**Hand-over note: crop-spraying multicopter, after the visit to the farm-machinery dealer**

The customer sells and services spraying equipment for contractors working small, wet or steep fields that a tractor can't enter. They want a battery-powered six-rotor sprayer carrying 10 litres, under their own label, at 300 a year. It is a mid-priced working tool: cost matters, but a machine standing idle in season costs them more.

**Flying**
- 10 kg of liquid, plus two packs that their contractors already own: 22.2 V, 16 Ah, 193 × 65 × 77 mm, 2 kg each. Each has one male and one female 8 mm round plug, 18 mm apart.
- At least 8 minutes in the air from a full tank, with a fifth of the charge left.
- If one motor fails with a full tank, it must still come down under control.
- A full-tank landing at 1 m/s must leave nothing bent.

**Spraying**
- Water-based mixes only, up to 2 L/min in total, over a lane at least 4 m wide.
- The pilot wants to change drop size without changing the dose.
- Left and right must get the same dose within 5 %, down to 0.8 L/min in total and with the craft leaning 10 degrees.

**Handling**
- One person readies it and packs it away, without tools.
- In the van it stands on its own feet, packs out and propellers on, within 1,200 × 700 mm of floor and 1,350 mm of height.
- Ready to fly, no more than 2.3 m over the blade tips.
- No more than 13 kg without packs and liquid, so that one person can lift it.
- It works in dust and spray mist, and is hosed down after each job. The dealer's own workshop must be able to change a motor or an arm.

**Maker:** a light-aircraft and machinery firm with machining, sheet work, welding, printing, coating and electronics assembly, and regular suppliers of castings, mouldings, composites, extrusions and standard parts.

## Design

## Weight, thrust and the size of the rotors

I budget 11.2 kg for the craft, 10 kg for liquid and 4 kg for packs: 25.2 kg, or 247 N. Each of six rotors lifts 41 N in hover. For control I want twice that, about 83 N.

A 610 mm propeller sweeps 0.292 m². Its ideal hover power is √(41.2³ / (2 × 1.225 × 0.292)) = 313 W, so about 450 W at the shaft if it is 69 % efficient. That is 1.2 N m at 3,600 rpm. With motor losses and electronics the craft draws 3,300 W, or 75 A at 44.4 V.

| Choice | Taken | Alternative, at the brief's limits | Why it loses |
|---|---|---|---|
| Propeller | 24 inch | 28 inch, filling the 2.3 m | folded, it stands about 1,360 mm high |
| | | 18 inch | power rises by a third, to 100 A: 7.7 minutes |
| Packing | arms fold up 80° | fold down | arm ends reach 110 mm below the feet (542 × sin 80° − 424) |
| | | swing level by 90° | arm ends stay 581 mm from the centre: about 1,000 mm wide |
| Spray | spinning cups | pressure nozzles | drop size changes with flow |
| Arm lock | sprung cross pin | screwed collar | many turns on each arm, and easily left half tight |

The motors sit on a 700 mm radius, so neighbouring tips pass 90 mm apart.

## Motors that need no gearbox

At 5,100 rpm the propeller needs 2.5 N m. A direct-drive outrunner with a 62 × 15 mm stator gives 1.4 N m continuously and 2.5 N m at its peak. At 170 rpm/V it makes 0.056 N m per ampere. The peak takes 35.5 A from the packs, within a 60 A controller.

Two sealed 6900 bearings sit in a turned column, preloaded by a 40 N wave spring. Thrust passes from the bell to the shaft's collar, its end screw and the lower bearing. Drive torque goes through four screws from bell to propeller, so the shaft doesn't carry it.

## A hinge that thrust can't open

The pivot is 210 mm from the centre and 490 mm from the rotor, so peak thrust puts 83 × 0.49 = 41 N m on the lock. I design for 80 N m.

Thrust presses two ears down on a cross pin 20 mm inside the pivot: 2,050 N at the peak, 4,000 N at proof. The pin is 8 mm, with two flats lying along its slots, so the load has no component that pushes it back. At its weakest section it sees 2,000 N × 6.55 mm / 36 mm³ = 364 MPa, which hardened steel bears. The 6 mm pivot screw sees 2,080 N × 6.1 mm / 21 mm³ = 604 MPa in bending, so it too is hardened. I estimate under 140 MPa in the aluminium bracket and sleeve at proof, still to be tested.

The ears are quadrants. The pin snaps under them when the arm is spread and over them when it is folded. Two knobs draw it back 7 mm against 4 to 8 N.

The arm is a 30 × 1 mm tube. At the sleeve's end it sees 83 N × 434 mm / 639 mm³ = 56 MPa.

## Body, tank and legs

Two 3 mm plates 40 mm apart carry the hinges between them, and 2 mm walls close the bay. Phenolic laminate is light and insulates around a 250 A supply. Carbon plates would be stiffer and could be thinner, but they conduct and cost more, and the craft, at an estimated 11.2 kg of the 13 allowed, does without them.

The tank sits on the leg cage's rails, centrally below the body, so emptying it hardly shifts the balance. Packs are strapped on a tray over the hatch. The compass stands on a mast, away from the heavy currents.

A 1 m/s landing brings 12.6 J into four legs, about 570 N each. The foot stands 150 mm outside the leg's upper part: 570 × 150 / 312 mm³ = 274 MPa in 16 × 2.5 mm tube.

## Making 300 a year

| Pieces | Material | Process, and what it asks |
|---|---|---|
| Plates, tray, walls, shelf, plain mount covers | phenolic laminate | routed; tabs relieved at their roots for the cutter |
| Hinge brackets, sleeves, motor mounts, corner clamps | aluminium 6061-T6 | milled; rounded pockets. 1,800 hinges a year don't call for a die |
| Motor bases and bells, spacers, sockets, holders | aluminium 6061-T6 | turned; critical seats cut in one chucking |
| Latch pins, motor shafts | stainless steel 420 | turned, hardened, ground |
| Arm tubes, mast, drop rods | aluminium 7075-T6 | sawn; the cross holes in arm tubes and mast are drilled in a jig |
| Spray covers | aluminium 7075-T6 | laser cut; metal, since a knock on the head bends them |
| Legs | aluminium 7075-T6 | bent soft to 64 mm radius, four diameters, then heat-treated |
| Pump hanger | aluminium 5052-H32 | laser cut, one fold |
| Tank | HDPE, 2.8 mm | rotationally moulded; rounded edges, threaded necks turned and spin-welded on |
| Filler and sump caps | acetal | turned |
| Arm grommets, feet, tank seals | EPDM | moulded or cut; suits water-based mixes |

Motor kits, bearings, propellers, controllers, pump, atomiser motors, valves and radios are bought.

## Getting current and liquid past the hinges

The packs run in series through a 250 A fuse to one power board. All drives at their peak take 217 A. Each arm's leads pass a rubber grommet, run on under latch and pivot, then lie in waves inside the tube, which give up the 25 mm that folding draws out.

A 2.6 L/min pump feeds a head under each side arm, 1,336 mm apart. The hose makes a free bow beside each side arm's hinge. Each head has an anti-drip valve with a 1.3 mm orifice. At 0.4 L/min this drops 0.3 bar, while a 10° lean changes the pressure between heads by only 0.023 bar.

## Assembly and repair

The leg cage comes first, then pump and tank, then the wired body lowered on the legs. Finished arms go in next, each on one pivot screw, and plug in through the hatch. Propellers come last. To change a motor, its cover lowers 45 mm to reach the plug, and four screws free it. To change an arm, lift the tray, unplug it and draw the pivot; a side arm's hose comes off too.

## Check against the brief

- **10 litres:** not shown. It is 10.1 litres up to the filler's ceiling as drawn, but a moulded wall 0.4 mm thicker takes up the difference. The tank must grow by its moulding tolerance before the mould is ordered.
- **8 minutes:** 12.8 Ah / 75 A = 10.2 minutes on paper; to be tested.
- **One motor out:** with its opposite idle, four rotors lift 62 N each, within their 83 N peak. They need 1.8 N m, above the continuous rating, so it must land at once. The four left turn one way on one side of the craft and the other way on the other, so tilt and heading can't be steered separately: it may have to give up its heading and spin on the way down. To be tested. The flight controller is bought with a motor-out mode that holds tilt and height and lets the heading go. Whether the customer accepts a spinning descent has still to be asked.
- **1 m/s landing:** to be drop-tested; this is still the weakest point. 274 MPa is about the yield of 6061-T6, which would leave no margin. So the legs are of 7075-T6, bent soft and heat-treated afterwards: it yields at about 455 MPa, 1.7 times the stress, but costs more. On a slope two legs may take it all, at up to √2 × 274 = 387 MPa; if that drop bends them, they need thicker tube.
- **2 L/min:** to be tested. The heads and the pump's check valve need about 2.7 bar; the pump is rated 2.6 L/min and cuts out at 4.8 bar, but its flow must be measured from 2.7 bar up to the cut-out, since narrower orifices need more pressure.
- **Equal dose:** missed until the orifices are narrowed. The lean alone takes 0.023 / (2 × 0.3) = 3.8 % at the lowest flow, and valves 0.01 bar apart would add 0.01 / (2 × 0.3) = 1.7 %: 5.5 % together. So the two drip valves are to be paired by measured flow, to within 1 % at 0.4 L/min, and replaced as a pair. That makes 4.8 %, and dirt and wear will soon use up the rest. How narrow the orifices can be depends on the pump's flow above 2.7 bar, which has to be measured.
- **Drop size, 4 m lane:** cup speed is set apart from flow; both to be tested.
- **Van space:** met, about 1,080 × 600 × 1,220 mm of 1,200 × 700 × 1,350.
- **Span:** met, 2,010 mm of 2,300.
- **13 kg:** 11.2 kg estimated; to be weighed.
- **No tools, one person:** no tools are needed. Propellers must be turned along the arms first. Drawing both knobs with one hand while the other lifts the arm is to be tried.
- **Dust, mist and hosing down:** to be tested, above all on the open motors. The bay has one 2 mm vent, sheltered by the tank.
- **Dealer repair:** met; a motor or an arm comes off by screws and plugs.
- **Cost:** not costed; it has to be worked out for 300 a year before release.

Other trade-offs:
- The latch's 0.1 mm play becomes about 2.5 mm at the motor.
- The tank has no baffles, so the flight controller must cope with slosh. That stays open until it has flown half full; if it can't, the tank needs baffles.
- Folded, the craft is top-heavy and must be tied down in the van; two lashing straps are to come with it, to go round the tubes of two opposite arms without hoses, just above their hinges.
- The mast is 81 mm long. One of 131 mm would ring at an estimated 148 Hz, and a motor-out landing, at 3,600 × √1.5 = 4,410 rpm, would stay on that. The shorter mast carries the compass's weight 97 mm above the deck instead of 147, so even if all its give were at the foot, it would ring at about 148 × 147 / 97 = 224 Hz, well above the 170 Hz of two blades at 5,100 rpm. But the compass comes 50 mm nearer the currents; whether it bears that has to be tested.
- Take-off mass is just over 25 kg, a limit in some flying rules. The customer must tell us whether it binds their contractors; if so, the craft has to lose more than 0.2 kg.

Open points, not yet in the model that follows:
- The narrower orifices can wait for the spray trials, but not for the first sale.
- The paired drip valves and the lashing straps must be added to the parts list.
- The tank must grow by its moulding tolerance before the mould is ordered.

design.py (build123d, millimetres) builds the pieces and their assembly, and ends with product, the parts list, where each made piece names the folder of its shop programs. Its other words: bodies: what moves as one, the first standing still; joins: how the copies of a body hold; joints: a tree, each at 0 in the pose drawn; stops: copies that meet at the end of a range; springs: their two ends; cables: drawn only; order: each copy with the way it comes from, and how far; show: about six seconds of the product at work; carries: the load of its use; yearly: how many are made in a year; spec: the ratings, loads, sizes and flows of such a product; drives: what moves each axis; tools: tool points with their payload; balances: it walks, flies, swims or balances. Part 1 of 4:

FILE: design.py
"""The nose points to -y."""

import functools
import math

from build123d import *


# ---- Layout
ARM_ANGLES = (300, 240, 180, 120, 60, 0)  # arms 1 to 6; 1 and 2 are the red nose arms, odd ones turn clockwise
BLADE_ANGLES = (35, 145, 86, 29, 162, 92)
SPRAY_ARMS = (2, 5)  # the two side arms, counted from 0
SIDE_ANGLES = (30, 150, 210, 330)
NOSE, TAIL = 270, 90
MOTOR_R, PIVOT_R, ROD_R = 700, 210, 668
BODY_Z, BODY_GAP, PLATE_T, WALL_T = 390, 40, 3, 2
FLOOR_Z = BODY_Z + PLATE_T
ARM_Z = FLOOR_Z + BODY_GAP / 2
ROOF_Z = FLOOR_Z + BODY_GAP
DECK_Z = ROOF_Z + PLATE_T

# ---- Threads, by their size
PITCH = {3: 0.5, 4: 0.7, 5: 0.8, 6: 1.0, 8: 1.25}
TAP_DRILL = {3: 2.5, 4: 3.3, 5: 4.2, 6: 5.0}
CLEAR = {3: 3.4, 4: 4.5, 5: 5.5}
SINK_D = 6.8  # for ISO 10642 M3 heads
PIPE_D, PIPE_PITCH, PIPE_DRILL = 9.73, 0.907, 8.8  # G1/8
LEAD_IN = 0.5

# ---- Body
PLATE_FLAT, PLATE_CORNER, PLATE_FILLET = 186, 202, 20
WALL_R, WALL_L, WALL_TABS = 182, 120, (-38, 38)
RETURN_Y, RETURN_L = 41, 24.7  # short walls beside each latch
BACK_TABS, BACK_WINDOW = (-30, 30), (17, 11, 3)  # a wall behind each bracket shuts the bay; its window passes an XT60 plug
PORT_AT, PORT_SIZE, PORT_LIP = (39.5, 5), (22, 7), 1  # the service port in the tail wall, under its rubber blank
TAB_L, TAB_H, TAB_RELIEF, TAB_SLOT = 12, 2.8, 1.2, (14.4, 2.2)
SPACER_D, SPACER_TAP = 7, 9
TRAY_SCREW_R, END_SPACER_R = 93, 160
HATCH_D, TRAY_D = 172, 200
TRAY_GASKET_T, TRAY_STOP_D, TRAY_STOP_T = 3, 6, 2  # the stops leave the foam squeezed by a third
TRAY_Z = DECK_Z + TRAY_STOP_T
STRAP_X, STRAP_Y, STRAP_SPAN, STRAP_W, STRAP_T, STRAP_H = 40, 24, 70, 20, 1.5, 60  # for packs of 193 x 65 x 77
STRAP_SLOT, STRAP_CHANNEL_R = (21, 3), 3.5
SOCKET_XS, SOCKET_Y, SOCKET_D = (-37, -19, 19, 37), 135, 12  # 8 mm bullet contacts: black (male), red (female), black, red
SOCKET_SHANK, SOCKET_NUT, SOCKET_TAIL, PANEL_PLAY = 9, (15, 4), 19.5, 0.2  # an M12 x 1 nut holds each under the deck
LAMP_DROP, LAMP_SCREW_X, LAMP_LEAD_D = 5, 7, 4
CAMERA_Y, CAMERA_SCREWS, CAMERA_LEAD = -171, ((-11, -176), (11, -176)), (0, -174)
AERIALS, AERIAL_LENGTHS, AERIAL_HOLE = ((152, 80), (160, -50)), (135, 65), 6.5
WHIP_AT, WHIP_L, WHIP_LEAN = (-152, 80), 90, 45  # a thin second control aerial sees past the tank's other side
GROMMET_D, MAST_GROMMET = 13, (-20, -146)  # the hole passes the plug of the mast's lead
PUMP_SOCKET, PUMP_SOCKET_D = (-38, -166), 8  # M8 x 1
BAY_VENT, BAY_VENT_D = (0, 0), 2  # lets the outside pressure reach the barometer; the tank shelters it from spray and downwash
PAD_L, PAD_W, PAD_T, PAD_FILLET, PAD_Y = 110, 24, 8, 6, 54  # foam that holds the tank down
MAST_D, MAST_WALL, MAST_L = 10, 2, 81  # short and stiff enough to ring well above the blades' passing at top speed
MAST_BASE_D, MAST_BASE_H, MAST_FLANGE_T, MAST_STEM_D, MAST_GRIP, MAST_PLAY = 28, 32, 3, 14, 20, 0.1
SEAT_D, SEAT_H, SEAT_T, SEAT_GRIP, PUCK_D, PUCK_H = 36, 11, 2.5, 10, 50, 10
MAST_CIRCLE, MAST_SPOT_D, PUCK_SCREW_Y = 21, 6, 13  # the screws at each end of the mast, and two cross pins, keep the compass's heading
MAST_PIN_D, MAST_PIN_L, MAST_PIN_IN = 2, 14, 6
MAST_POST_D, MAST_POST_HEAD_T, MAST_POST_CIRCLE = 20, 7, 14  # a stout spacer under the base keeps it from rocking on the deck
MAST_POST_NECK, MAST_POST_SPIGOT = (16, 5), (4, 2.5)  # room for the tap under its head, and its pilot in the floor

# ---- Boards and avionics
PACK_VOLTS, BOARD_LIFT = 44.4, 5
ROTOR_AMPS, PUMP_AMPS, ATOMISER_AMPS = 35.5, 1.8, 1  # what each draws from the packs at its peak
BOARD_Z = FLOOR_Z + BOARD_LIFT
POWER_FLAT, POWER_T, POWER_FILLET, BOARD_HOLE = 58, 2, 6, 3.2
POWER_HOLES = [(x, y) for x in (-45, 45) for y in (-26, 26)]
TONGUE_W, TONGUE_END, TONGUE_HOLES = 78, 88, ((-33, 82), (33, 82))  # it carries the terminals, under the hatch
OUTLET_R, TERMINALS = 50, [(x, 72) for x in SOCKET_XS[1:3]]  # the terminals: plus, minus
TERMINAL_SIZE, TERMINAL_TAP, TERMINAL_PINS = (16, 16, 10), 9, (6, 2.54, 1.5)  # M8; pins in a row, their pitch and holes
TERMINAL_PIN_W = 1.13  # the square pins' corners cut into the holes' plating
FUSE_SIZE, FUSE_BUSH, LUG_T, LUG_HOLE, LUG_L, MAIN_LEAD_D = (20, 22, 11), (16, 3.5), 2.5, 10.5, 28, 10
AUX_PLUGS = {"power module": (-6, -53), "spray board": (6, -53)}
SPRAY_L, SPRAY_W, SPRAY_T, SPRAY_Y, SPRAY_FILLET, SPRAY_CUTOUT_D = 60, 70, 1.6, -105, 3, 9
SPRAY_HOLES = [(x, y) for x in (-26, 26) for y in (-31, 31)]
# Each voltage has a plug of its own kind. The motors' plugs stand under the hatch.
SPRAY_PLUGS = {"supply": ("VH", (24, -7)), "pump": ("XH", (-14, 29)), "right atomiser": ("XH", (4, 29)), "left atomiser": ("XH", (14, 29)),
               "lamp": ("PH", (-10, -30)), "camera": ("PH", (2, -30)), "video": ("PH", (14, -30))}
SIGNAL_PLUG, PLUG_OFFSET, XT60_PINS = (17, 4), 0.5, (7.2, 2.7)  # pitch and holes of XT60PW
JST = {"VH": (3.96, 1.7, (8, 8.5, 14)), "XH": (2.5, 1, (7.4, 5.8, 10)), "PH": (2, 0.75, (5.9, 4.5, 8))}  # pitch, holes and size with two poles
POST_L, SHELF_L, SHELF_W, SHELF_FILLET = 13, 100, 62, 5
SHELF_Z = BOARD_Z + POWER_T + POST_L
PILOT_SIZE, PILOT_PAD_T, PILOT_PLUG_PITCH = (58, 40, 15), 3, 17
RADIO_R, RECEIVER_SIZE, SENDER_SIZE, MODULE_SIZE = 120, (26, 44, 14), (24, 36, 10), (24, 40, 12)

# ---- Hinge; x from the pivot outward, z from the arm's axis
PIVOT_Z, PIVOT_D, PIVOT_PLAY, PIVOT_HEAD, PIVOT_SHANK, PIVOT_THREAD_L = 11, 6, 0.02, (10, 4.5), 40, 9.5  # a shoulder screw, ISO 7379
PIVOT_SHIM, PIVOT_BUSH, PIVOT_FLANGE = (12, 6.4, 1.6), (8, 6), (12, 1)
FOLD = 80  # upward, since the arms are longer than the legs: the folded craft stands on its feet
SHOULDER_X, BRACKET_BACK, WEB_FRONT, BRACKET_W, FORK_W = 8, -50, -32, 38, 26
NOSE_FILLET, NOSE_SLOPE, FORK_FILLET = 9, (17, 3), 5.5
BRACKET_SCREWS = [(x, y) for x in (-45, -14) for y in (-16, 16)]
BRACKET_TAP = 9
WINDOW_W, WINDOW_H, WINDOW_Z, WINDOW_FILLET = 18, 12, -11, 4.5
ARM_GROMMET_L, ARM_GROMMET_GRIP = WEB_FRONT - BRACKET_BACK, 0.3  # it lines the whole window
POWER_CORE, SMALL_CORE = (4, 3.2, -2.3), (2.5, 2.5, 2.5)  # the diameter of an arm's leads, and their y and z in the window
LATCH_X, LATCH_TRAVEL, LATCH_D, LATCH_END = -20, 7, 8, 0.3
LATCH_SLOT_H, LATCH_SLOT_FILLET, LATCH_PLAY = 6, 1.6, 0.05  # the pin's two flats lie along the slot, so thrust cannot push it back
LATCH_FLAT, LATCH_FLAT_W, LATCH_THREAD_L = 3, 7, 7  # the spring's seat
SPRING_D, SPRING_WIRE, SPRING_FREE, SPRING_COILS, SPRING_PLUG_L = 4.7, 0.5, 30, 14, 5
SPRING_L = LATCH_X - LATCH_FLAT - BRACKET_BACK - SPRING_PLUG_L
KNOB_D, KNOB_NECK, KNOB_L, KNOB_CUP = 9, (8, 4), 12, (6, 3)
TUBE_D, TUBE_WALL, TUBE_PLAY = 30, 1, 0.15
ARM_BUSH, BUSH_PLAY = (5, 3.2, 29.4), 0.1  # diameter, bore and length of the bush that keeps a bolt from crushing its tube
SLEEVE_D, SLEEVE_END, COLLAR_W, COLLAR_T, COLLAR_FILLET, TUBE_START = 36, 56, 38, 4, 6, 11
EAR_W, EAR_GAP = 23.8, 14
TAIL_R, TAIL_ROOT, TAIL_FILLET, CATCH_PLAY = 24.5, -12.5, 6, 0.1  # each ear ends in a quadrant, which the latch pin catches spread and folded
TAIL_NOTCH, TAIL_NOTCH_FILLET = (-25.5, 6.5), 2.5  # each quadrant's room in the top plate: its end and width
LUG_W, LUG_Z, LUG_RAMP, LUG_FILLET = 12, -25, (15, 23), 8.5
PINCH_XS, PINCH_Z, PINCH_SEAT, PINCH_BORE, SLEEVE_BOLT_X = (36, 50), -20.5, 5, 6, 28
SLEEVE_FLAT, SLEEVE_FLAT_L = 17, 10  # seats the cross bolt's locknut, so that the bolt stands through its ring
SLIT_W, SLIT_SAW, SLIT_CENTRE = 1.5, 50, (40, -38)
WIRE_WAY, WIRE_WAY_Z = (22, EAR_GAP), -2.5

# ---- Motor mount; x from the motor's axis outward
MOUNT_HALF_L, MOUNT_W, MOUNT_H, MOUNT_CHAMFER, MOUNT_ROOT_W, MOUNT_FILLET = 52, 48, 35, 9, 36, 3
NECK_D, NECK_L, NECK_BOLTS, NECK_FLAT, NECK_FLAT_L = 34, 44, (-85, -65), 16.5, 9
NECK_SLIT_W, NECK_SLIT_END, WIRE_BORE = 2, -58, 24
POCKET_X, POCKET_W, POCKET_FILLET, MOUNT_DECK_T = (-40, 43), 42, 6.5, 4
VENT_COUNT, VENT_PITCH, VENT_W, VENT_H, VENT_X, VENT_Z = 8, 8, 3, 19, 4, -2
PANEL_L, PANEL_H, PANEL_DEPTH, PANEL_FILLET = 68, 25, 0.8, 3.5
NOTCH_W, NOTCH_H = 13, 4
COVER_SCREWS, COVER_TAP = ((-46, -16), (-46, 16), (47.5, -11), (47.5, 11)), 8
ESC_SIZE, ESC_X, ESC_SCREWS = (64, 36, 18), 9, (-12, 30)
LEAD_X, LEAD_SLOT, LEAD_BUSH_T = 23.5, (16.5, 8), 1  # the slot passes the motor's plug
PHASE_PLUG, PHASE_AT, PHASE_IN, PHASE_OUT = (16, 7), (8, 5.5), 7, 6  # its section, its y and z on the controller's end, and its length in and out of it
TUBE_L = MOTOR_R - MOUNT_HALF_L - PIVOT_R - TUBE_START

# ---- Motor
FOOT_CIRCLE, PILOT_D, PILOT_PLAY, PILOT_H = 35, 26, 0.1, 1.5  # four M4
BASE_D, BASE_FOOT_D, BASE_T, BASE_RIM = 70, 60, 7, 2
BASE_WINDOW_R, BASE_WINDOW = 23.5, (18.5, 10)
COLUMN_D, COLUMN_COLLAR_D, COLUMN_H, COLUMN_BORE, GLUE_PLAY = 27, 30, 35, 19.5, 0.04
BEARING_BORE, BEARING_D, BEARING_W, BEARING_ZS = 10, 22, 6, (1, 29)  # 6900
SEAT_PRESS, JOURNAL_PLAY = 0.02, 0.01  # N7 in the column, still tight at 95 C; g6 on the shaft, which slides in without loading the balls
STATOR_D, STATOR_H, STATOR_Z, STATOR_SLOTS, TOOTH_W, COIL_OVERHANG = 62, 15, 13, 24, 3, 3.5
RING_D, RING_WALL, RING_H, RING_Z, AIR_GAP, MAGNETS = 71, 2, 17, 12, 0.5, 28
BELL_D, BELL_SKIRT_Z, BELL_ROOF_Z, BELL_TOP, BELL_CHAMFER, BELL_INSIDE_D, BELL_COVE = 74, 8, 36, 39, 5, 68, 2
BELL_WINDOWS, BELL_WINDOW_R, BELL_WINDOW = 6, 25, (21, 12)
HUB_D, HUB_TOP, HUB_SEAT_D, HUB_PRESS = 30, 42, 12, 0.03
SHAFT_COLLAR, SHAFT_TOP, SHAFT_TAP, SPIGOT_PLAY = (14, 2), 62, 9, 0.05
PRELOAD_SPRING = (13.8, 10.3, BELL_ROOF_Z - COLUMN_H)  # a wave spring under the bell draws the end washer against the lower bearing
SHAFT_END = BEARING_ZS[0]
ADAPTER_H, ADAPTER_TOP_D, PROP_CAP_T, PROP_CAP_CHAMFER = 9, 28, 3, 1
PROP_CIRCLE, PROP_BORE, PROP_HUB_D, PROP_HUB_H = 20, 10, 34, 12  # four M3
PROP_Z = HUB_TOP + ADAPTER_H
# 24 x 8 inch blade: radius, leading edge, trailing edge, pitch angle, thickness
BLADE = ((13, 9, -9, 0, 10), (30, 12, -13, 12, 9), (55, 19, -27, 22, 7), (85, 23, -35, 21, 6), (130, 22, -32, 14, 5),
         (190, 18, -25, 10, 4), (250, 13, -18, 7.5, 3), (292, 9, -13, 6.5, 2.2), (305, 4, -11, 6, 1.6))

# ---- Landing gear
LEG_X, LEG_Y, LEG_D, LEG_WALL, LEG_PLAY = 128, 114, 16, 2.5, 0.2  # with no hole in its bending plane a leg bears 570 N: a full-tank landing at 1 m/s
RAIL_WALL, RAIL_PLAY, LEG_BUSH, RAIL_BUSH = 1.5, 0.3, (5, 3.2, 15.2), (6.5, 4.2, LEG_D)
LEG_TOP, KNEE_Z, KNEE_R, SPLAY, LEG_BOLT_Z, RAIL_Z = 420, 135, 64, 50, 384, 229
FOOT_R, FOOT_NECK, FOOT_STEM, FOOT_CORE = 9, 3, 14, (6, 17)
FOOT_GRIP, FOOT_RING, FOOT_RING_ZS = 0.5, (0.2, 1.5), (4, 9)  # two rings on the stem hold it in the wet
SHIN_L = (KNEE_Z - FOOT_R) / math.cos(math.radians(SPLAY)) - FOOT_NECK
SOCKET_BODY_D, SOCKET_NECK_D, SOCKET_END_Z = 22, 20, 378
CLAMP_W, CLAMP_H, CLAMP_FILLET, CLAMP_FLAT = 24, 20, 3, 14.2
CLAMP_LUG, CLAMP_LUG_FILLET, CLAMP_SCREW_R = (20.5, 14), 4.2, 15.5  # the slit lug that pinches the leg: its reach and width
SPIGOT_L, RAIL_SCREW_AT = 20, 12
RAIL_LENGTHS = (2 * LEG_X - CLAMP_W, 2 * LEG_Y - CLAMP_W)

# ---- Tank; z from the top of the rails
TANK_Z = RAIL_Z + LEG_D / 2
TANK_H, TANK_SHOULDER, TANK_FILLET, TANK_WALL = 147, 101, 14, 2.8
TANK_ALONG, TANK_ACROSS = (118, 84, 130), (104, 70, 144)  # half width, half width at the top, half length
FUNNEL = ((0, 216, 188, 40), (-37, 160, 140, 55), (-65, 46, 44, 21))  # z, length, width, corner
SUMP_D, SUMP_END, SUMP_HOLE, NECK_PITCH = 24, -79, 16, 2
FILLER_Y, FILLER_W, FILLER_TOP, FILLER_UNDER, FILLER_FILLET = 212, 52, 132, (79, 107), 8  # the tank takes 10.1 litres up to the filler's ceiling
FILLER_D, FILLER_END, FILLER_HOLE = 32, 150, 25
NECK_FLANGE, NECK_RELIEF, NECK_WALL, NECK_PLAY = (2, 1.2), (1.4, 4), 1.5, 0.1  # the threaded necks are turned and spin-welded on
SEAL_T, SEAL_SQUEEZE, CAP_RELIEF = 1.5, 0.3, (0.4, 4)
CAP_D, CAP_H, CAP_TOP_T, CAP_CHAMFER, BREATHER_D = 38, 20, 2.5, 1, 6
SUMP_CAP_D, SUMP_CAP_H, SUMP_CAP_FLOOR, STRAINER_T = 31, 20, 8, 0.5
STRAINER_D, STRAINER_H, STRAINER_FLANGE_D, STRAINER_SEAT_D = 14, 22, 17, 17.5  # its flange lies flush in the cap's floor
SUMP_SEAL_D, SUMP_SEAL_BORE = 25.1, 13.3  # the seal grips both cap and strainer
SUMP_CAP_Z = TANK_Z + SUMP_END - SEAL_T + SEAL_SQUEEZE - SUMP_CAP_FLOOR
CAP_Z = TANK_Z + FILLER_END + SEAL_T - SEAL_SQUEEZE + CAP_TOP_T

# ---- Pump and hoses
PUMP_AT, PUMP_D, PUMP_MOTOR_L, PUMP_HEAD_L, PUMP_SWITCH_L = (35, -142, 185), 46, 72, 42, 18
PUMP_PORT_X, PUMP_PORT_Y, PUMP_BASE_Z = 25, 28, 28
PUMP_HEAD_SCREWS, PUMP_SWITCH_SCREWS, PUMP_FLANGE_T = [(y, z) for y in (-16, 16) for z in (-17, 17)], ((0, -8), (0, 8)), 7
PUMP_FEET = [(x, y) for x in (-59, -17) for y in (-13, 13)]
HANGER_X, HANGER_FRONT, HANGER_T, HANGER_BEND, HANGER_H, HANGER_BOLTS, HANGER_FILLET = (-38, 100), -163, 2, 2, 15, (-20, 45), 4
HANGER_Z = RAIL_Z - LEG_D / 2
RUBBER_H = HANGER_Z - HANGER_T - PUMP_AT[2] - PUMP_BASE_Z
HOSE_D, FITTING_D, FITTING_L, ELBOW_DROP, TEE_AT, TEE_ARM, TEE_SCREW = 8, 14, 20, 12, (83, -134), 21, 11
ARM_TIES, LEG_TIES, TIE_T, TIE_W, HOSE_CLOCK = (310, 590), (292, 325), 1, 4.8, 45
UNION_AT, UNION_WAY, UNION_L = (232, -46, 394), (1, 0.45, 0.1), 34  # a union beside each side arm's hinge

# ---- Spray head
ROD_D, ROD_WALL, ROD_L, ROD_GROMMET_D = 16, 1, 148, 10
HEAD_PLUG, HEAD_PLUG_Z = (8, 22), 40  # the motor's in-line plug lies in the rod
HOLDER_D, HOLDER_T, HOLDER_NECK_D, HOLDER_H, HOLDER_SCREW_Y, HOLDER_WAY = 32, 5, 20, 20, 12.5, 13.5
HEAD_D, HEAD_BARREL, HEAD_NECK_D, HEAD_H, HEAD_ROOM, HEAD_ROD_Z = 46, 29, 22, 46, (28.6, 27), 32
FEED_R, FEED_D, FEED_SPOT, FEED_TAP = 18.5, 3, (10, 30), 8
VALVE_D, VALVE_H, VALVE_THREAD_L, ORIFICE_D = 11, 30, 6, 1.3  # the orifice drops 0.3 bar at 0.4 L/min, so a lean of 10 degrees sets the two heads 3.8 % apart
FEED_TUBE, FEED_BORE, FEED_CHAMFER, FEED_SEAT, FEED_PLAY = (4, 10), 2.5, 0.3, (6, 3), 0.1
HEAD_PLATE_T, HEAD_PILOT_D, HEAD_MOTOR_SCREW, HEAD_TAP = 3, 9, 9.5, 9
CUP_D, CUP_RIM, CUP_RIM_T, CUP_FLOOR_D, CUP_FLOOR, CUP_BOSS = 54, (-4, -7), 1.5, 24, (-20, -23), (10, -25)
CUP_NOTCHES, CUP_NOTCH, CUP_BORE = 24, (2, 1), 5
FAN_D, FAN_HUB_H = 85, 4
COVER_Z = ARM_Z - MOUNT_H / 2 - WALL_T
HEAD_Z = COVER_Z - HOLDER_T - ROD_L - HEAD_ROD_Z

LOW = (Align.CENTER, Align.CENTER, Align.MIN)
HIGH = (Align.CENTER, Align.CENTER, Align.MAX)
UP, DOWN, OUT, IN, LEFT, RIGHT = (0, 0, 1), (0, 0, -1), (1, 0, 0), (-1, 0, 0), (0, 1, 0), (0, -1, 0)


# ---- Common features
def turned(x, y, angle):
    """The point x, y turned about the origin."""
    c, s = math.cos(math.radians(angle)), math.sin(math.radians(angle))
    return (x * c - y * s, x * s + y * c)


def circle_of(d, count, start=0):
    return [turned(d / 2, 0, start + 360 * k / count) for k in range(count)]


def hole(at, along, d, depth):
    with Locations(Plane(at, z_dir=along)):
        Cylinder(d / 2, depth, align=LOW, mode=Mode.SUBTRACT)


def boss(at, along, d, length):
    with Locations(Plane(at, z_dir=along)):
        Cylinder(d / 2, length, align=LOW)


def tapped(at, along, size, depth):
    """A blind thread, drilled three pitches deeper."""
    hole(at, along, size, depth)
    hole(at, along, TAP_DRILL[size], depth + 3 * PITCH[size])


def countersunk(places, z, along, depth):
    with Locations(*[Plane((x, y, z), z_dir=along) for x, y in places]):
        Cylinder(CLEAR[3] / 2, depth, align=LOW, mode=Mode.SUBTRACT)
        Cone(SINK_D / 2, CLEAR[3] / 2, (SINK_D - CLEAR[3]) / 2, align=LOW, mode=Mode.SUBTRACT)


def spin(profile):
    """Revolves a profile of (radius, z) about the z axis."""
    with BuildSketch(Plane.XZ) as section:
        Polygon(*profile, align=None)
    revolve(section.sketch, Axis.Z)


def tube(d, bore, length):
    with BuildPart() as part:
        Cylinder(d / 2, length, align=LOW)
        Hole(bore / 2)
    return part.part


def case(size, radius=2, edge=1):
    """The rounded box of a bought unit, standing on z = 0."""
    with BuildPart() as part:
        with BuildSketch():
            RectangleRounded(size[0], size[1], radius)
        extrude(amount=size[2])
        chamfer(part.edges().group_by(Axis.Z)[-1], edge)
    return part.part


# ---- Body
LEGS = ((LEG_X, LEG_Y), (-LEG_X, LEG_Y), (-LEG_X, -LEG_Y), (LEG_X, -LEG_Y))
TRAY_SCREWS = circle_of(2 * TRAY_SCREW_R, 6, 30)
BASE_SCREWS, MAST_POST_HOLES, TAIL_SPACER = circle_of(MAST_CIRCLE, 4), circle_of(MAST_POST_CIRCLE, 2), (0, END_SPACER_R)
MAST_SCREWS = [(x, y - END_SPACER_R) for x, y in BASE_SCREWS]
MAST_POST_SCREWS = [(x, y - END_SPACER_R) for x, y in MAST_POST_HOLES]
SPACERS = [*TRAY_SCREWS, TAIL_SPACER]
HINGE_SCREWS = [turned(PIVOT_R + x, y, a) for a in ARM_ANGLES for x, y in BRACKET_SCREWS]
SPRAY_SCREWS = [(x, SPRAY_Y + y) for x, y in SPRAY_HOLES]
BOARD_SCREWS = [*POWER_HOLES, *TONGUE_HOLES, *SPRAY_SCREWS]
BACK_X, BACK_L = PIVOT_R + BRACKET_BACK - WALL_T / 2, 2 * RETURN_Y + WALL_T
RETURN_X = PIVOT_R + BRACKET_BACK + RETURN_L / 2
TAB_SLOTS = [(*turned(WALL_R, t, a), a + 90) for a in (*SIDE_ANGLES, NOSE, TAIL) for t in WALL_TABS]
TAB_SLOTS += [(*turned(RETURN_X, side * RETURN_Y, a), a) for a in ARM_ANGLES for side in (-1, 1)]
TAB_SLOTS += [(*turned(BACK_X, t, a), a + 90) for a in ARM_ANGLES for t in BACK_TABS]
STRAP_SLOTS = [(x + side * STRAP_SPAN / 2, y, 90) for x in (-STRAP_X, STRAP_X) for y in (-STRAP_Y, STRAP_Y) for side in (-1, 1)]
BOTTOM_HOLES = {CLEAR[3]: [*HINGE_SCREWS, *CAMERA_SCREWS], AERIAL_HOLE: [*AERIALS, WHIP_AT, CAMERA_LEAD], PUMP_SOCKET_D + PANEL_PLAY: [PUMP_SOCKET], SOCKET_NECK_D: LEGS,
                BAY_VENT_D: [BAY_VENT], MAST_POST_SPIGOT[0] + PANEL_PLAY: [(0, -END_SPACER_R)]}
BOTTOM_SINKS = [*SPACERS, *MAST_POST_SCREWS, *BOARD_SCREWS]
TOP_HOLES = {CLEAR[3]: [*HINGE_SCREWS, *SPACERS, *MAST_SCREWS], CLEAR[4]: LEGS, GROMMET_D: [MAST_GROMMET],
             SOCKET_D + PANEL_PLAY: [(x, SOCKET_Y) for x in SOCKET_XS], HATCH_D: [(0, 0)]}


def plate_outline():
    with BuildSketch() as outline:
        RegularPolygon(PLATE_FLAT, 6, major_radius=False)
        RegularPolygon(PLATE_CORNER, 6, major_radius=False, rotation=30, mode=Mode.INTERSECT)
        fillet(outline.vertices(), PLATE_FILLET)
    return outline.sketch


def top_outline():
    with BuildSketch() as outline:
        add(plate_outline())
        with PolarLocations(PIVOT_R + TAIL_NOTCH[0], len(ARM_ANGLES)), GridLocations(0, (EAR_W + EAR_GAP) / 2, 1, 2):
            RectangleRounded(-TAIL_NOTCH[0], TAIL_NOTCH[1], TAIL_NOTCH_FILLET, align=(Align.MIN, Align.CENTER), mode=Mode.SUBTRACT)
    return outline.sketch


def plate(outline, thickness, holes, slots=(), slot=TAB_SLOT):
    """A routed sheet with round holes by their size, and slots at (x, y, angle)."""
    with BuildPart() as part:
        with BuildSketch():
            add(outline)
            for d, places in holes.items():
                with Locations(*places):
                    Circle(d / 2, mode=Mode.SUBTRACT)
            if slots:
                with Locations(*[Location((x, y), angle) for x, y, angle in slots]):
                    SlotOverall(*slot, mode=Mode.SUBTRACT)
        extrude(amount=thickness)
    return part.part


def make_bottom_plate():
    with BuildPart() as part:
        add(plate(plate_outline(), PLATE_T, BOTTOM_HOLES, TAB_SLOTS))
        countersunk(BOTTOM_SINKS, 0, UP, PLATE_T)
    return part.part


def make_top_plate():
    return plate(top_outline(), PLATE_T, TOP_HOLES, TAB_SLOTS)


def strap_channels():
    """Each strap runs under the tray from slot to slot, above the gasket."""
    with BuildSketch() as channels:
        with GridLocations(2 * STRAP_X, 2 * STRAP_Y, 2, 2):
            RectangleRounded(STRAP_SPAN + STRAP_SLOT[1], STRAP_SLOT[0] + 2 * STRAP_CHANNEL_R, STRAP_CHANNEL_R)
    return channels.sketch


def make_battery_tray():
    with BuildPart() as part:
        with BuildSketch(mode=Mode.PRIVATE) as disc:
            Circle(TRAY_D / 2)
        add(plate(disc.sketch, PLATE_T, {}, STRAP_SLOTS, STRAP_SLOT))
        extrude(strap_channels(), STRAP_T, mode=Mode.SUBTRACT)
        countersunk(TRAY_SCREWS, PLATE_T, DOWN, PLATE_T)
    return part.part


def make_tray_gasket():
    """It covers the whole hatch, so that what drips through the straps' slots stays outside."""
    with BuildSketch() as disc:
        Circle(TRAY_D / 2)
    return plate(disc.sketch, TRAY_GASKET_T, {TRAY_STOP_D: TRAY_SCREWS})


def wall_outline(length, tabs):
    """A wall with tabs above and below, relieved at their roots for the cutter. A bead of silicone seals its edges."""
    with BuildSketch() as outline:
        Rectangle(length, BODY_GAP)
        with Locations(*[(x, 0) for x in tabs]):
            Rectangle(TAB_L, BODY_GAP + 2 * TAB_H)
            with GridLocations(TAB_L + 2 * TAB_RELIEF, BODY_GAP, 2, 2):
                Circle(TAB_RELIEF, mode=Mode.SUBTRACT)
    return outline.sketch


END_WALL_HOLES = {CLEAR[3]: [(-LAMP_SCREW_X, -LAMP_DROP), (LAMP_SCREW_X, -LAMP_DROP)], LAMP_LEAD_D: [(0, -LAMP_DROP)]}


def make_side_wall():
    return plate(wall_outline(WALL_L, WALL_TABS), WALL_T, {})


def make_end_wall():
    return plate(wall_outline(WALL_L, WALL_TABS), WALL_T, END_WALL_HOLES)


def make_tail_wall():
    return plate(wall_outline(WALL_L, WALL_TABS), WALL_T, END_WALL_HOLES, [(*PORT_AT, 0)], PORT_SIZE)


def make_return_wall():
    return plate(wall_outline(RETURN_L, (0,)), WALL_T, {})


def back_window():
    with BuildSketch() as window:
        with Locations((0, WINDOW_Z)):
            RectangleRounded(*BACK_WINDOW)
    return window.sketch


def make_back_wall():
    with BuildPart() as part:
        extrude(wall_outline(BACK_L, BACK_TABS), WALL_T)
        extrude(back_window(), WALL_T, mode=Mode.SUBTRACT)
    return part.part


def shelf_outline():
    with BuildSketch() as outline:
        RectangleRounded(SHELF_L, SHELF_W, SHELF_FILLET)
    return outline.sketch


def make_avionics_shelf():
    return plate(shelf_outline(), WALL_T, {CLEAR[3]: POWER_HOLES})


def pad_outline():
    with BuildSketch() as outline:
        RectangleRounded(PAD_L, PAD_W, PAD_FILLET)
    return outline.sketch


def make_tank_pad():
    return plate(pad_outline(), PAD_T, {})


def make_spacer():
    with BuildPart() as part:
        Cylinder(SPACER_D / 2, BODY_GAP, align=LOW)
        chamfer(part.edges().filter_by(GeomType.CIRCLE), LEAD_IN)
        tapped((0, 0, 0), UP, 3, SPACER_TAP)
        tapped((0, 0, BODY_GAP), DOWN, 3, SPACER_TAP)
    return part.part


def power_outline():
    with BuildSketch() as outline:
        RegularPolygon(POWER_FLAT, 6, major_radius=False, rotation=30)
        Rectangle(TONGUE_W, TONGUE_END, align=(Align.CENTER, Align.MIN))
        fillet(outline.vertices(), POWER_FILLET)
    return outline.sketch


def plug_holes(plugs):
    """The holes of two-pole headers, by their size."""
    holes = {}
    for kind, (x, y) in plugs:
        pitch, d, _ = JST[kind]
        holes.setdefault(d, []).extend((x + side * pitch / 2, y + PLUG_OFFSET) for side in (-1, 1))
    return holes


def terminal_pins(x=0, y=0):
    count, pitch, _ = TERMINAL_PINS
    row = [(k - (count - 1) / 2) * pitch for k in range(count)]
    return [(x + u, y + v) for u in row for v in row]


def make_power_board():
    outlets = [turned(OUTLET_R, side * XT60_PINS[0] / 2, a) for a in ARM_ANGLES for side in (-1, 1)]
    return plate(power_outline(), POWER_T, {BOARD_HOLE: [*POWER_HOLES, *TONGUE_HOLES], XT60_PINS[1]: outlets, TERMINAL_PINS[2]: [pin for at in TERMINALS for pin in terminal_pins(*at)],
                                            **plug_holes(("VH", at) for at in AUX_PLUGS.values())})


def spray_outline():
    """A spacer of the tray passes through the board."""
    with BuildSketch() as outline:
        RectangleRounded(SPRAY_L, SPRAY_W, SPRAY_FILLET)
        with Locations((0, -TRAY_SCREW_R - SPRAY_Y)):
            Circle(SPRAY_CUTOUT_D / 2, mode=Mode.SUBTRACT)
    return outline.sketch


def make_spray_board():
    return plate(spray_outline(), SPRAY_T, {BOARD_HOLE: SPRAY_HOLES, **plug_holes(SPRAY_PLUGS.values())})


STEM_R = MAST_STEM_D / 2
POST_HEAD_Z, POST_TIP_R, POST_TIP_Z = BODY_GAP - MAST_POST_HEAD_T, MAST_POST_SPIGOT[0] / 2, -MAST_POST_SPIGOT[1]
POST_NECK_R, POST_NECK_Z = MAST_POST_NECK[0] / 2, POST_HEAD_Z - MAST_POST_NECK[1]
POST_FOOT = ((POST_TIP_R - LEAD_IN, POST_TIP_Z), (POST_TIP_R, POST_TIP_Z + LEAD_IN), (POST_TIP_R, 0), (MAST_POST_D / 2 - LEAD_IN, 0), (MAST_POST_D / 2, LEAD_IN))
POST_HEAD = ((MAST_POST_D / 2, POST_NECK_Z), (POST_NECK_R, POST_NECK_Z), (POST_NECK_R, POST_HEAD_Z), (MAST_BASE_D / 2, POST_HEAD_Z), (MAST_BASE_D / 2, BODY_GAP - LEAD_IN),
             (MAST_BASE_D / 2 - LEAD_IN, BODY_GAP))
MAST_BASE = ((0, 0), (MAST_BASE_D / 2 - LEAD_IN, 0), (MAST_BASE_D / 2, LEAD_IN), (MAST_BASE_D / 2, MAST_FLANGE_T), (STEM_R, 7), (STEM_R, MAST_BASE_H - 6), (STEM_R - 1, MAST_BASE_H),
             (0, MAST_BASE_H))
MAST_SEAT = ((0, 0), (STEM_R - LEAD_IN, 0), (STEM_R, 1), (STEM_R, SEAT_H - 4), (STEM_R + 2, SEAT_H - SEAT_T), (SEAT_D / 2, SEAT_H - SEAT_T), (SEAT_D / 2, SEAT_H), (0, SEAT_H))
PUCK_SCREWS = circle_of(2 * PUCK_SCREW_Y, 2, 90)
BASE_PIN_Z, SEAT_PIN_Z, MAST_PIN_ZS = MAST_BASE_H - MAST_GRIP + MAST_PIN_IN, SEAT_GRIP - MAST_PIN_IN, (MAST_PIN_IN, MAST_L - MAST_PIN_IN)


def make_mast_post():
    with BuildPart() as part:
        spin(((0, POST_TIP_Z), *POST_FOOT, *POST_HEAD, (0, BODY_GAP)))
        for x, y in BASE_SCREWS:
            hole((x, y, BODY_GAP), DOWN, 3, MAST_POST_HEAD_T)
        for x, y in MAST_POST_HOLES:
            tapped((x, y, 0), UP, 3, SPACER_TAP)
    return part.part


def make_mast_base():
    with BuildPart() as part:
        spin(MAST_BASE)
        hole((0, 0, MAST_BASE_H), DOWN, MAST_D + MAST_PLAY, MAST_GRIP)
        hole((0, MAST_BASE_D / 2, BASE_PIN_Z), RIGHT, MAST_PIN_D, MAST_BASE_D)
        for x, y in BASE_SCREWS:
            hole((x, y, 0), UP, CLEAR[3], MAST_FLANGE_T)
            hole((x, y, MAST_FLANGE_T), UP, MAST_SPOT_D, MAST_BASE_H)
    return part.part


def make_mast():
    with BuildPart() as part:
        add(tube(MAST_D, MAST_D - 2 * MAST_WALL, MAST_L))
        for z in MAST_PIN_ZS:
            hole((0, MAST_D / 2, z), RIGHT, MAST_PIN_D, MAST_D)
    return part.part


def make_mast_seat():
    with BuildPart() as part:
        spin(MAST_SEAT)
        hole((0, 0, 0), UP, MAST_D + MAST_PLAY, SEAT_H)
        hole((0, SEAT_D / 2, SEAT_PIN_Z), RIGHT, MAST_PIN_D, SEAT_D)
        with Locations(*PUCK_SCREWS):
            Hole(CLEAR[3] / 2)
    return part.part


def make_mast_pin():
    return tube(MAST_PIN_D + 0.03, MAST_PIN_D / 2, MAST_PIN_L)


# ---- Hinge
def bracket_side():
    """The cheeks seen across the arm. Their front takes the spread arm's weight, and a flat above it stops the folded arm."""
    half, fold = BODY_GAP / 2, math.radians(FOLD)
    nose_z = PIVOT_Z + SHOULDER_X * math.tan(fold / 2)
    heel_x = SHOULDER_X - (half - nose_z) * math.tan(fold)
    with BuildSketch(Plane.XZ) as side:
        Polygon((BRACKET_BACK, -half), (SHOULDER_X - NOSE_SLOPE[0], -half), (SHOULDER_X, NOSE_SLOPE[1] - half), (SHOULDER_X, nose_z), (heel_x, half), (BRACKET_BACK, half), align=None)
        fillet(side.vertices().group_by(Axis.X)[-1].sort_by(Axis.Y)[-1], NOSE_FILLET)
    return side.sketch


def latch_slot():
    with BuildSketch(Plane.XZ) as slot:
        with Locations((LATCH_X - LATCH_TRAVEL / 2, 0)):
            RectangleRounded(LATCH_TRAVEL + LATCH_D, LATCH_SLOT_H, LATCH_SLOT_FILLET)
    return slot.sketch


def fork_gap():
    with BuildSketch() as gap:
        with Locations((WEB_FRONT, 0)):
            RectangleRounded(SHOULDER_X - WEB_FRONT + 3 * FORK_FILLET, FORK_W, FORK_FILLET, align=(Align.MIN, Align.CENTER))
    return gap.sketch


def web_windows():
    """The lower window passes the arm's leads, the upper saves weight."""
    with BuildSketch(Plane.YZ.offset(BRACKET_BACK)) as windows:
        with Locations((0, WINDOW_Z), (0, -WINDOW_Z)):
            RectangleRounded(WINDOW_W, WINDOW_H, WINDOW_FILLET)
    return windows.sketch


def make_hinge_bracket():
    with BuildPart() as part:
        extrude(bracket_side(), BRACKET_W / 2, both=True)
        extrude(fork_gap(), BODY_GAP, both=True, mode=Mode.SUBTRACT)
        extrude(latch_slot(), BRACKET_W, both=True, mode=Mode.SUBTRACT)
        extrude(web_windows(), WEB_FRONT - BRACKET_BACK + 1, mode=Mode.SUBTRACT)
        hole((0, BRACKET_W / 2, PIVOT_Z), RIGHT, PIVOT_D, BRACKET_W)
        with Locations(*[Plane((0, side * BRACKET_W / 2, PIVOT_Z), z_dir=(0, -side, 0)) for side in (-1, 1)]):
            Cone(PIVOT_D / 2 + LEAD_IN, PIVOT_D / 2, LEAD_IN, align=LOW, mode=Mode.SUBTRACT)
        hole((BRACKET_BACK, 0, 0), OUT, TAP_DRILL[6], WEB_FRONT - BRACKET_BACK)
        hole((BRACKET_BACK, 0, 0), OUT, 6, SPRING_PLUG_L + 2)
        for x, y in BRACKET_SCREWS:
            tapped((x, y, BODY_GAP / 2), DOWN, 3, BRACKET_TAP)
            tapped((x, y, -BODY_GAP / 2), UP, 3, BRACKET_TAP)
    return part.part


def sleeve_end(collar=False):
    """The barrel with its clamping lug, or the square collar behind it, seen along the arm."""
    with BuildSketch(Plane.YZ) as end:
        if collar:
            RectangleRounded(COLLAR_W, COLLAR_W, COLLAR_FILLET)
        else:
            Circle(SLEEVE_D / 2)
        Rectangle(LUG_W, -LUG_Z, align=(Align.CENTER, Align.MAX))
        if not collar:
            fillet([v for v in end.vertices() if abs(abs(v.X) - LUG_W / 2) < 0.01 and v.Y > LUG_Z + 1], LUG_FILLET)
    return end.sketch


def on_rim(height, angle):
    """The inner end, on the quadrant's rim, of a flat that passes so high over the pivot and rises outward at an angle."""
    x, z = turned(-math.sqrt(TAIL_R ** 2 - height ** 2), height, angle)
    return (x, z + PIVOT_Z)


LATCH_TOP = LATCH_SLOT_H / 2 - LATCH_PLAY
LOCK_TIP = on_rim(LATCH_TOP + LATCH_PLAY - PIVOT_Z, 0)
CATCH_TIP = on_rim(-LATCH_TOP - CATCH_PLAY - PIVOT_Z, -FOLD)


def sleeve_side():
    """The ears seen across the arm. The latch pin rides on their rim; it snaps under them when the arm is spread, and over them when it is folded."""
    half = COLLAR_W / 2
    root = (TAIL_ROOT, LOCK_TIP[1])
    heel = (CATCH_TIP[0] + (CATCH_TIP[1] - half) / math.tan(math.radians(FOLD)), half)
    ramp = (LUG_RAMP[0], -half)
    with BuildSketch(Plane.XZ) as side:
        with BuildLine():
            Polyline(LOCK_TIP, root, (SHOULDER_X, -half), ramp, (LUG_RAMP[1], LUG_Z), (SLEEVE_END, LUG_Z), (SLEEVE_END, half), heel, CATCH_TIP)
            ThreePointArc(CATCH_TIP, (-TAIL_R, PIVOT_Z), LOCK_TIP)
        make_face()
        fillet([v for v in side.vertices() if any(math.dist((v.X, v.Y), corner) < 0.01 for corner in (root, heel, ramp))], TAIL_FILLET)
    return side.sketch


def wire_way():
    with BuildSketch(Plane.YZ) as way:
        with Locations((0, WIRE_WAY_Z)):
            SlotOverall(*WIRE_WAY, rotation=90)
    return way.sketch


def make_hinge_sleeve():
    with BuildPart() as part:
        extrude(Pos(SHOULDER_X) * sleeve_end(collar=True), COLLAR_T, dir=OUT)
        extrude(Pos(SHOULDER_X + COLLAR_T) * sleeve_end(), SLEEVE_END - SHOULDER_X - COLLAR_T, dir=OUT)
        with Locations((SHOULDER_X, 0, 0)):
            Box(SHOULDER_X + TAIL_R + 1, EAR_W, 2 * COLLAR_W, align=(Align.MAX, Align.CENTER, Align.CENTER))
            Box(SHOULDER_X + TAIL_R + 1, EAR_GAP, 2 * COLLAR_W, align=(Align.MAX, Align.CENTER, Align.CENTER), mode=Mode.SUBTRACT)
        extrude(sleeve_side(), COLLAR_W, both=True, mode=Mode.INTERSECT)
        hole((TUBE_START, 0, 0), OUT, TUBE_D + TUBE_PLAY, SLEEVE_END)
        with Locations(Plane((SLEEVE_END, 0, 0), z_dir=IN)):
            Cone((TUBE_D + TUBE_PLAY) / 2 + LEAD_IN, (TUBE_D + TUBE_PLAY) / 2, LEAD_IN, align=LOW, mode=Mode.SUBTRACT)
        extrude(wire_way(), TUBE_START + 1, dir=OUT, mode=Mode.SUBTRACT)
        with BuildSketch(Plane.XZ):
            with Locations((SLIT_CENTRE[0] + SLIT_SAW / 2, SLIT_CENTRE[1])):
                SlotCenterToCenter(SLIT_SAW, SLIT_SAW)
        extrude(amount=SLIT_W / 2, both=True, mode=Mode.SUBTRACT)
        hole((0, COLLAR_W / 2, PIVOT_Z), RIGHT, PIVOT_BUSH[0], COLLAR_W)
        hole((SLEEVE_BOLT_X, COLLAR_W / 2, 0), RIGHT, CLEAR[3], COLLAR_W)
        with Locations((SLEEVE_BOLT_X, SLEEVE_FLAT, 0)):
            Box(SLEEVE_FLAT_L, SLEEVE_D, SLEEVE_D, align=(Align.CENTER, Align.MIN, Align.CENTER), mode=Mode.SUBTRACT)
        for x in PINCH_XS:
            hole((x, PINCH_SEAT, PINCH_Z), LEFT, PINCH_BORE, COLLAR_W / 2)
            hole((x, 0, PINCH_Z), LEFT, CLEAR[3], COLLAR_W / 2)
            hole((x, 0, PINCH_Z), RIGHT, 3, COLLAR_W / 2)
    return part.part


def threaded_end(size, z, length, way=1):
    """Profile of a male thread that starts at a shoulder, with its relief and chamfer."""
    r, root, relief = size / 2, size / 2 - 0.75 * PITCH[size], 2 * PITCH[size]
    return [(root, z), (root, z + way * relief), (r, z + way * relief), (r, z + way * (length - PITCH[size] * 0.75)), (root, z + way * length), (0, z + way * length)]


PIVOT_START, LATCH_HALF = -BRACKET_W / 2 - PIVOT_SHIM[2], BRACKET_W / 2 + LATCH_END
LATCH_PIN = (*threaded_end(3, -LATCH_HALF, LATCH_THREAD_L, -1)[::-1], (LATCH_D / 2, -LATCH_HALF), (LATCH_D / 2, LATCH_HALF), *threaded_end(3, LATCH_HALF, LATCH_THREAD_L))
KNOB = ((0, 0), (KNOB_NECK[0] / 2, 0), (KNOB_NECK[0] / 2, KNOB_NECK[1]), (KNOB_D / 2, KNOB_NECK[1] + 1), (KNOB_D / 2, KNOB_L - LEAD_IN), (KNOB_D / 2 - LEAD_IN, KNOB_L), (0, KNOB_L))


def make_pivot_pin():
    (d, high), r = PIVOT_HEAD, (PIVOT_D - PIVOT_PLAY) / 2
    with BuildPart() as part:
        spin(((0, -high), (d / 2 - LEAD_IN, -high), (d / 2, LEAD_IN - high), (d / 2, 0), (r, 0), (r, PIVOT_SHANK), *threaded_end(5, PIVOT_SHANK, PIVOT_THREAD_L)))
        with BuildSketch(Plane.XY.offset(-high)):
            RegularPolygon(3 / 2, 6, major_radius=False)  # for a 3 mm key
        extrude(amount=2.5, mode=Mode.SUBTRACT)
    return part.part


def make_pivot_bush():
    """z = 0 is the ear's outer face."""
    r, bore, end = (PIVOT_BUSH[0] + 0.03) / 2, (PIVOT_D + PIVOT_PLAY) / 2, PIVOT_FLANGE[1] - PIVOT_BUSH[1]
    flange, top = PIVOT_FLANGE[0] / 2, PIVOT_FLANGE[1]
    with BuildPart() as part:
        spin(((bore, end), (r - LEAD_IN, end), (r, end + LEAD_IN), (r, 0), (flange, 0), (flange, top - LEAD_IN), (flange - LEAD_IN, top), (bore + LEAD_IN, top), (bore, top - LEAD_IN)))
    return part.part


def make_latch_pin():
    """It bears on two parallel flats: thrust presses the ears' tails on one, and the other on the slots' floors.

    The two knobs are drawn back together, with the arm at rest; a knock on one of them leaves it locked."""
    beyond = (Align.MIN, Align.CENTER, Align.CENTER)
    with BuildPart() as part:
        spin(LATCH_PIN)
        for angle, distance, width in ((270, LATCH_TOP, 2 * LATCH_HALF), (90, LATCH_TOP, 2 * LATCH_HALF), (180, LATCH_FLAT, LATCH_FLAT_W)):
            with PolarLocations(distance, 1, angle):
                Box(LATCH_D, LATCH_D, width, align=beyond, mode=Mode.SUBTRACT)
    return part.part


def make_latch_knob():
    with BuildPart() as part:
        spin(KNOB)
        hole((0, 0, KNOB_L), DOWN, *KNOB_CUP)
        hole((0, 0, 0), UP, 3, KNOB_L)
    return part.part


def make_latch_spring():
    return tube(SPRING_D, SPRING_D - 2 * SPRING_WIRE, SPRING_L)


def arm_grommet(small_sides):
    """Seals an arm's leads in the bracket's window. It is slit to each bore with a knife, and laid round the leads"""
    with BuildPart() as part:
        with BuildSketch():
            RectangleRounded(WINDOW_W + ARM_GROMMET_GRIP, WINDOW_H + ARM_GROMMET_GRIP, WINDOW_FILLET + ARM_GROMMET_GRIP / 2)
        extrude(amount=ARM_GROMMET_L)
        chamfer(part.edges().group_by(Axis.Z)[0], LEAD_IN)
        for (d, y, z), sides in ((POWER_CORE, (-1, 1)), (SMALL_CORE, small_sides)):
            with Locations(*[(side * y, z) for side in sides]):
                Hole(d / 2)
    return part.part


def make_arm_grommet():
    return arm_grommet((-1,))


def make_spray_arm_grommet():
    return arm_grommet((-1, 1))


# ---- Arm
TUBE_BOLTS = (SLEEVE_BOLT_X - TUBE_START, *(TUBE_L + MOUNT_HALF_L + x for x in NECK_BOLTS))

def make_arm_tube():
    with BuildPart() as part:
        add(tube(TUBE_D, TUBE_D - 2 * TUBE_WALL, TUBE_L))
        for z in TUBE_BOLTS:
            hole((0, TUBE_D / 2, z), RIGHT, ARM_BUSH[0] + BUSH_PLAY, TUBE_D)
    return part.part


def make_arm_bush():
    return tube(*ARM_BUSH)


def mount_outline():
    half = [(-MOUNT_HALF_L, -MOUNT_ROOT_W / 2), (MOUNT_CHAMFER - MOUNT_HALF_L, -MOUNT_W / 2), (MOUNT_HALF_L - MOUNT_CHAMFER, -MOUNT_W / 2), (MOUNT_HALF_L, MOUNT_CHAMFER - MOUNT_W / 2)]
    with BuildSketch() as outline:
        Polygon(*half, *[(x, -y) for x, y in half[::-1]], align=None)
        fillet([v for v in outline.vertices() if v.X > -MOUNT_HALF_L], MOUNT_FILLET)
    return outline.sketch


def mount_pocket():
    with BuildSketch() as pocket:
        with Locations((POCKET_X[0], 0)):
            RectangleRounded(POCKET_X[1] - POCKET_X[0], POCKET_W, POCKET_FILLET, align=(Align.MIN, Align.CENTER))
    return pocket.sketch


def vent_panel():
    with BuildSketch(Plane.XZ) as panel:
        with Locations((VENT_X, VENT_Z)):
            RectangleRounded(PANEL_L, PANEL_H, PANEL_FILLET)
    return panel.sketch


VENT_XS = [VENT_X + (k - (VENT_COUNT - 1) / 2) * VENT_PITCH for k in range(VENT_COUNT)]
FOOT_SCREWS = circle_of(FOOT_CIRCLE, 4, 45)
NECK_END = -MOUNT_HALF_L - NECK_L


def make_motor_mount():
    half = MOUNT_H / 2
    with BuildPart() as part:
        extrude(mount_outline(), half, both=True)
        boss((-MOUNT_HALF_L, 0, 0), IN, NECK_D, NECK_L)
        hole((NECK_END, 0, 0), OUT, TUBE_D + TUBE_PLAY, NECK_L)
        with Locations(Plane((NECK_END, 0, 0), z_dir=OUT)):
            Cone((TUBE_D + TUBE_PLAY) / 2 + LEAD_IN, (TUBE_D + TUBE_PLAY) / 2, LEAD_IN, align=LOW, mode=Mode.SUBTRACT)
        hole((-MOUNT_HALF_L, 0, 0), OUT, WIRE_BORE, MOUNT_HALF_L / 2)
        extrude(Pos(Z=-half) * mount_pocket(), MOUNT_H - MOUNT_DECK_T, dir=UP, mode=Mode.SUBTRACT)
        with Locations((MOUNT_HALF_L, 0, -half)):
            Box(MOUNT_HALF_L, NOTCH_W, NOTCH_H, align=LOW, mode=Mode.SUBTRACT)
        with BuildSketch():
            with Locations((NECK_SLIT_END - NECK_L / 2, 0)):
                SlotCenterToCenter(NECK_L, NECK_SLIT_W)
        extrude(amount=-half, mode=Mode.SUBTRACT)
        with BuildSketch(Plane.XY.offset(half)):
            Circle(PILOT_D / 2)
            with Locations(*FOOT_SCREWS):
                Circle(CLEAR[4] / 2)
            with Locations((LEAD_X, 0)):
                SlotOverall(*LEAD_SLOT, rotation=90)
        extrude(amount=-MOUNT_DECK_T, mode=Mode.SUBTRACT)
        with BuildSketch(Plane.XZ):
            with Locations(*[(x, VENT_Z) for x in VENT_XS]):
                SlotOverall(VENT_H, VENT_W, rotation=90)
        extrude(amount=MOUNT_W, both=True, mode=Mode.SUBTRACT)
        for side in (-1, 1):
            extrude(Pos(Y=side * MOUNT_W / 2) * vent_panel(), PANEL_DEPTH, both=True, mode=Mode.SUBTRACT)
            with Locations(*[(x, side * (NECK_FLAT + 1), 0) for x in NECK_BOLTS]):
                Box(NECK_FLAT_L, 2, NECK_D, mode=Mode.SUBTRACT)
        for x in NECK_BOLTS:
            hole((x, NECK_D / 2, 0), RIGHT, CLEAR[3], NECK_D)
        for x, y in COVER_SCREWS:
            tapped((x, y, -half), UP, 3, COVER_TAP)
    return part.part


ROD_X = ROD_R - MOTOR_R
COVER_HOLES = {CLEAR[3]: [*COVER_SCREWS, *[(x, 0) for x in ESC_SCREWS]]}
SPRAY_COVER_HOLES = {CLEAR[3]: [*COVER_HOLES[CLEAR[3]], (ROD_X, -HOLDER_SCREW_Y), (ROD_X, HOLDER_SCREW_Y)], ROD_GROMMET_D: [(ROD_X, 0)]}


def make_mount_cover():
    return plate(mount_outline(), WALL_T, COVER_HOLES)


def make_spray_cover():
    return plate(mount_outline(), WALL_T, SPRAY_COVER_HOLES)


# ---- Motor
PROP_SCREWS = circle_of(PROP_CIRCLE, 4, 45)
PILOT_R, COLUMN_R, SEAT_R = (PILOT_D - PILOT_PLAY) / 2, (COLUMN_D - GLUE_PLAY) / 2, (BEARING_D - SEAT_PRESS) / 2
JOURNAL_R = (BEARING_BORE - JOURNAL_PLAY) / 2
BASE_OUTSIDE = ((PILOT_R - LEAD_IN, -PILOT_H), (PILOT_R, LEAD_IN - PILOT_H), (PILOT_R, 0), (BASE_FOOT_D / 2, 0), (BASE_D / 2, BASE_T - BASE_RIM), (BASE_D / 2, BASE_T),
                (COLUMN_COLLAR_D / 2, BASE_T), (COLUMN_COLLAR_D / 2, STATOR_Z), (COLUMN_R, STATOR_Z), (COLUMN_R, COLUMN_H - LEAD_IN), (COLUMN_R - LEAD_IN, COLUMN_H))
BASE_INSIDE = ((SEAT_R + LEAD_IN, COLUMN_H), (SEAT_R, COLUMN_H - LEAD_IN), (SEAT_R, BEARING_ZS[1]), (COLUMN_BORE / 2, BEARING_ZS[1]),
               (COLUMN_BORE / 2, BEARING_ZS[0] + BEARING_W), (SEAT_R, BEARING_ZS[0] + BEARING_W), (SEAT_R, LEAD_IN - PILOT_H), (SEAT_R + LEAD_IN, -PILOT_H))
BELL_OUTSIDE = ((BELL_D / 2, BELL_SKIRT_Z), (BELL_D / 2, BELL_TOP - BELL_CHAMFER), (BELL_D / 2 - BELL_CHAMFER, BELL_TOP), (HUB_D / 2, BELL_TOP), (HUB_D / 2, HUB_TOP))
BELL_INSIDE = ((HUB_SEAT_D / 2, HUB_TOP), (HUB_SEAT_D / 2, BELL_ROOF_Z), (BELL_INSIDE_D / 2 - BELL_COVE, BELL_ROOF_Z), (BELL_INSIDE_D / 2, BELL_ROOF_Z - BELL_COVE),
               (BELL_INSIDE_D / 2, RING_Z + RING_H), ((RING_D + GLUE_PLAY) / 2, RING_Z + RING_H), ((RING_D + GLUE_PLAY) / 2, BELL_SKIRT_Z + LEAD_IN), ((RING_D + GLUE_PLAY) / 2 + LEAD_IN, BELL_SKIRT_Z))
SHAFT = ((0, SHAFT_END), (JOURNAL_R - LEAD_IN, SHAFT_END), (JOURNAL_R, SHAFT_END + LEAD_IN), (JOURNAL_R, BELL_ROOF_Z),
         ((HUB_SEAT_D + HUB_PRESS) / 2 - 0.3, BELL_ROOF_Z), ((HUB_SEAT_D + HUB_PRESS) / 2, BELL_ROOF_Z + LEAD_IN), ((HUB_SEAT_D + HUB_PRESS) / 2, HUB_TOP),
         (SHAFT_COLLAR[0] / 2, HUB_TOP), (SHAFT_COLLAR[0] / 2, HUB_TOP + SHAFT_COLLAR[1]), ((PROP_BORE - SPIGOT_PLAY) / 2 + LEAD_IN, HUB_TOP + SHAFT_COLLAR[1]),
         ((PROP_BORE - SPIGOT_PLAY) / 2, HUB_TOP + SHAFT_COLLAR[1] + LEAD_IN), ((PROP_BORE - SPIGOT_PLAY) / 2, SHAFT_TOP - LEAD_IN),
         ((PROP_BORE - SPIGOT_PLAY) / 2 - LEAD_IN, SHAFT_TOP), (0, SHAFT_TOP))
ADAPTER_RECESS = (SHAFT_COLLAR[0] + 0.5, SHAFT_COLLAR[1] + 0.5)
ADAPTER = ((0, 0), (HUB_D / 2, 0), (HUB_D / 2, 2), (ADAPTER_TOP_D / 2, 5), (ADAPTER_TOP_D / 2, ADAPTER_H), (0, ADAPTER_H))
PROP_CAP = ((0, 0), (HUB_D / 2, 0), (HUB_D / 2, PROP_CAP_T - PROP_CAP_CHAMFER), (HUB_D / 2 - PROP_CAP_CHAMFER, PROP_CAP_T), (0, PROP_CAP_T))


def cooling_windows(radius, size, count):
    with BuildSketch() as windows:
        with PolarLocations(radius, count):
            SlotOverall(*size, rotation=90)
    return windows.sketch
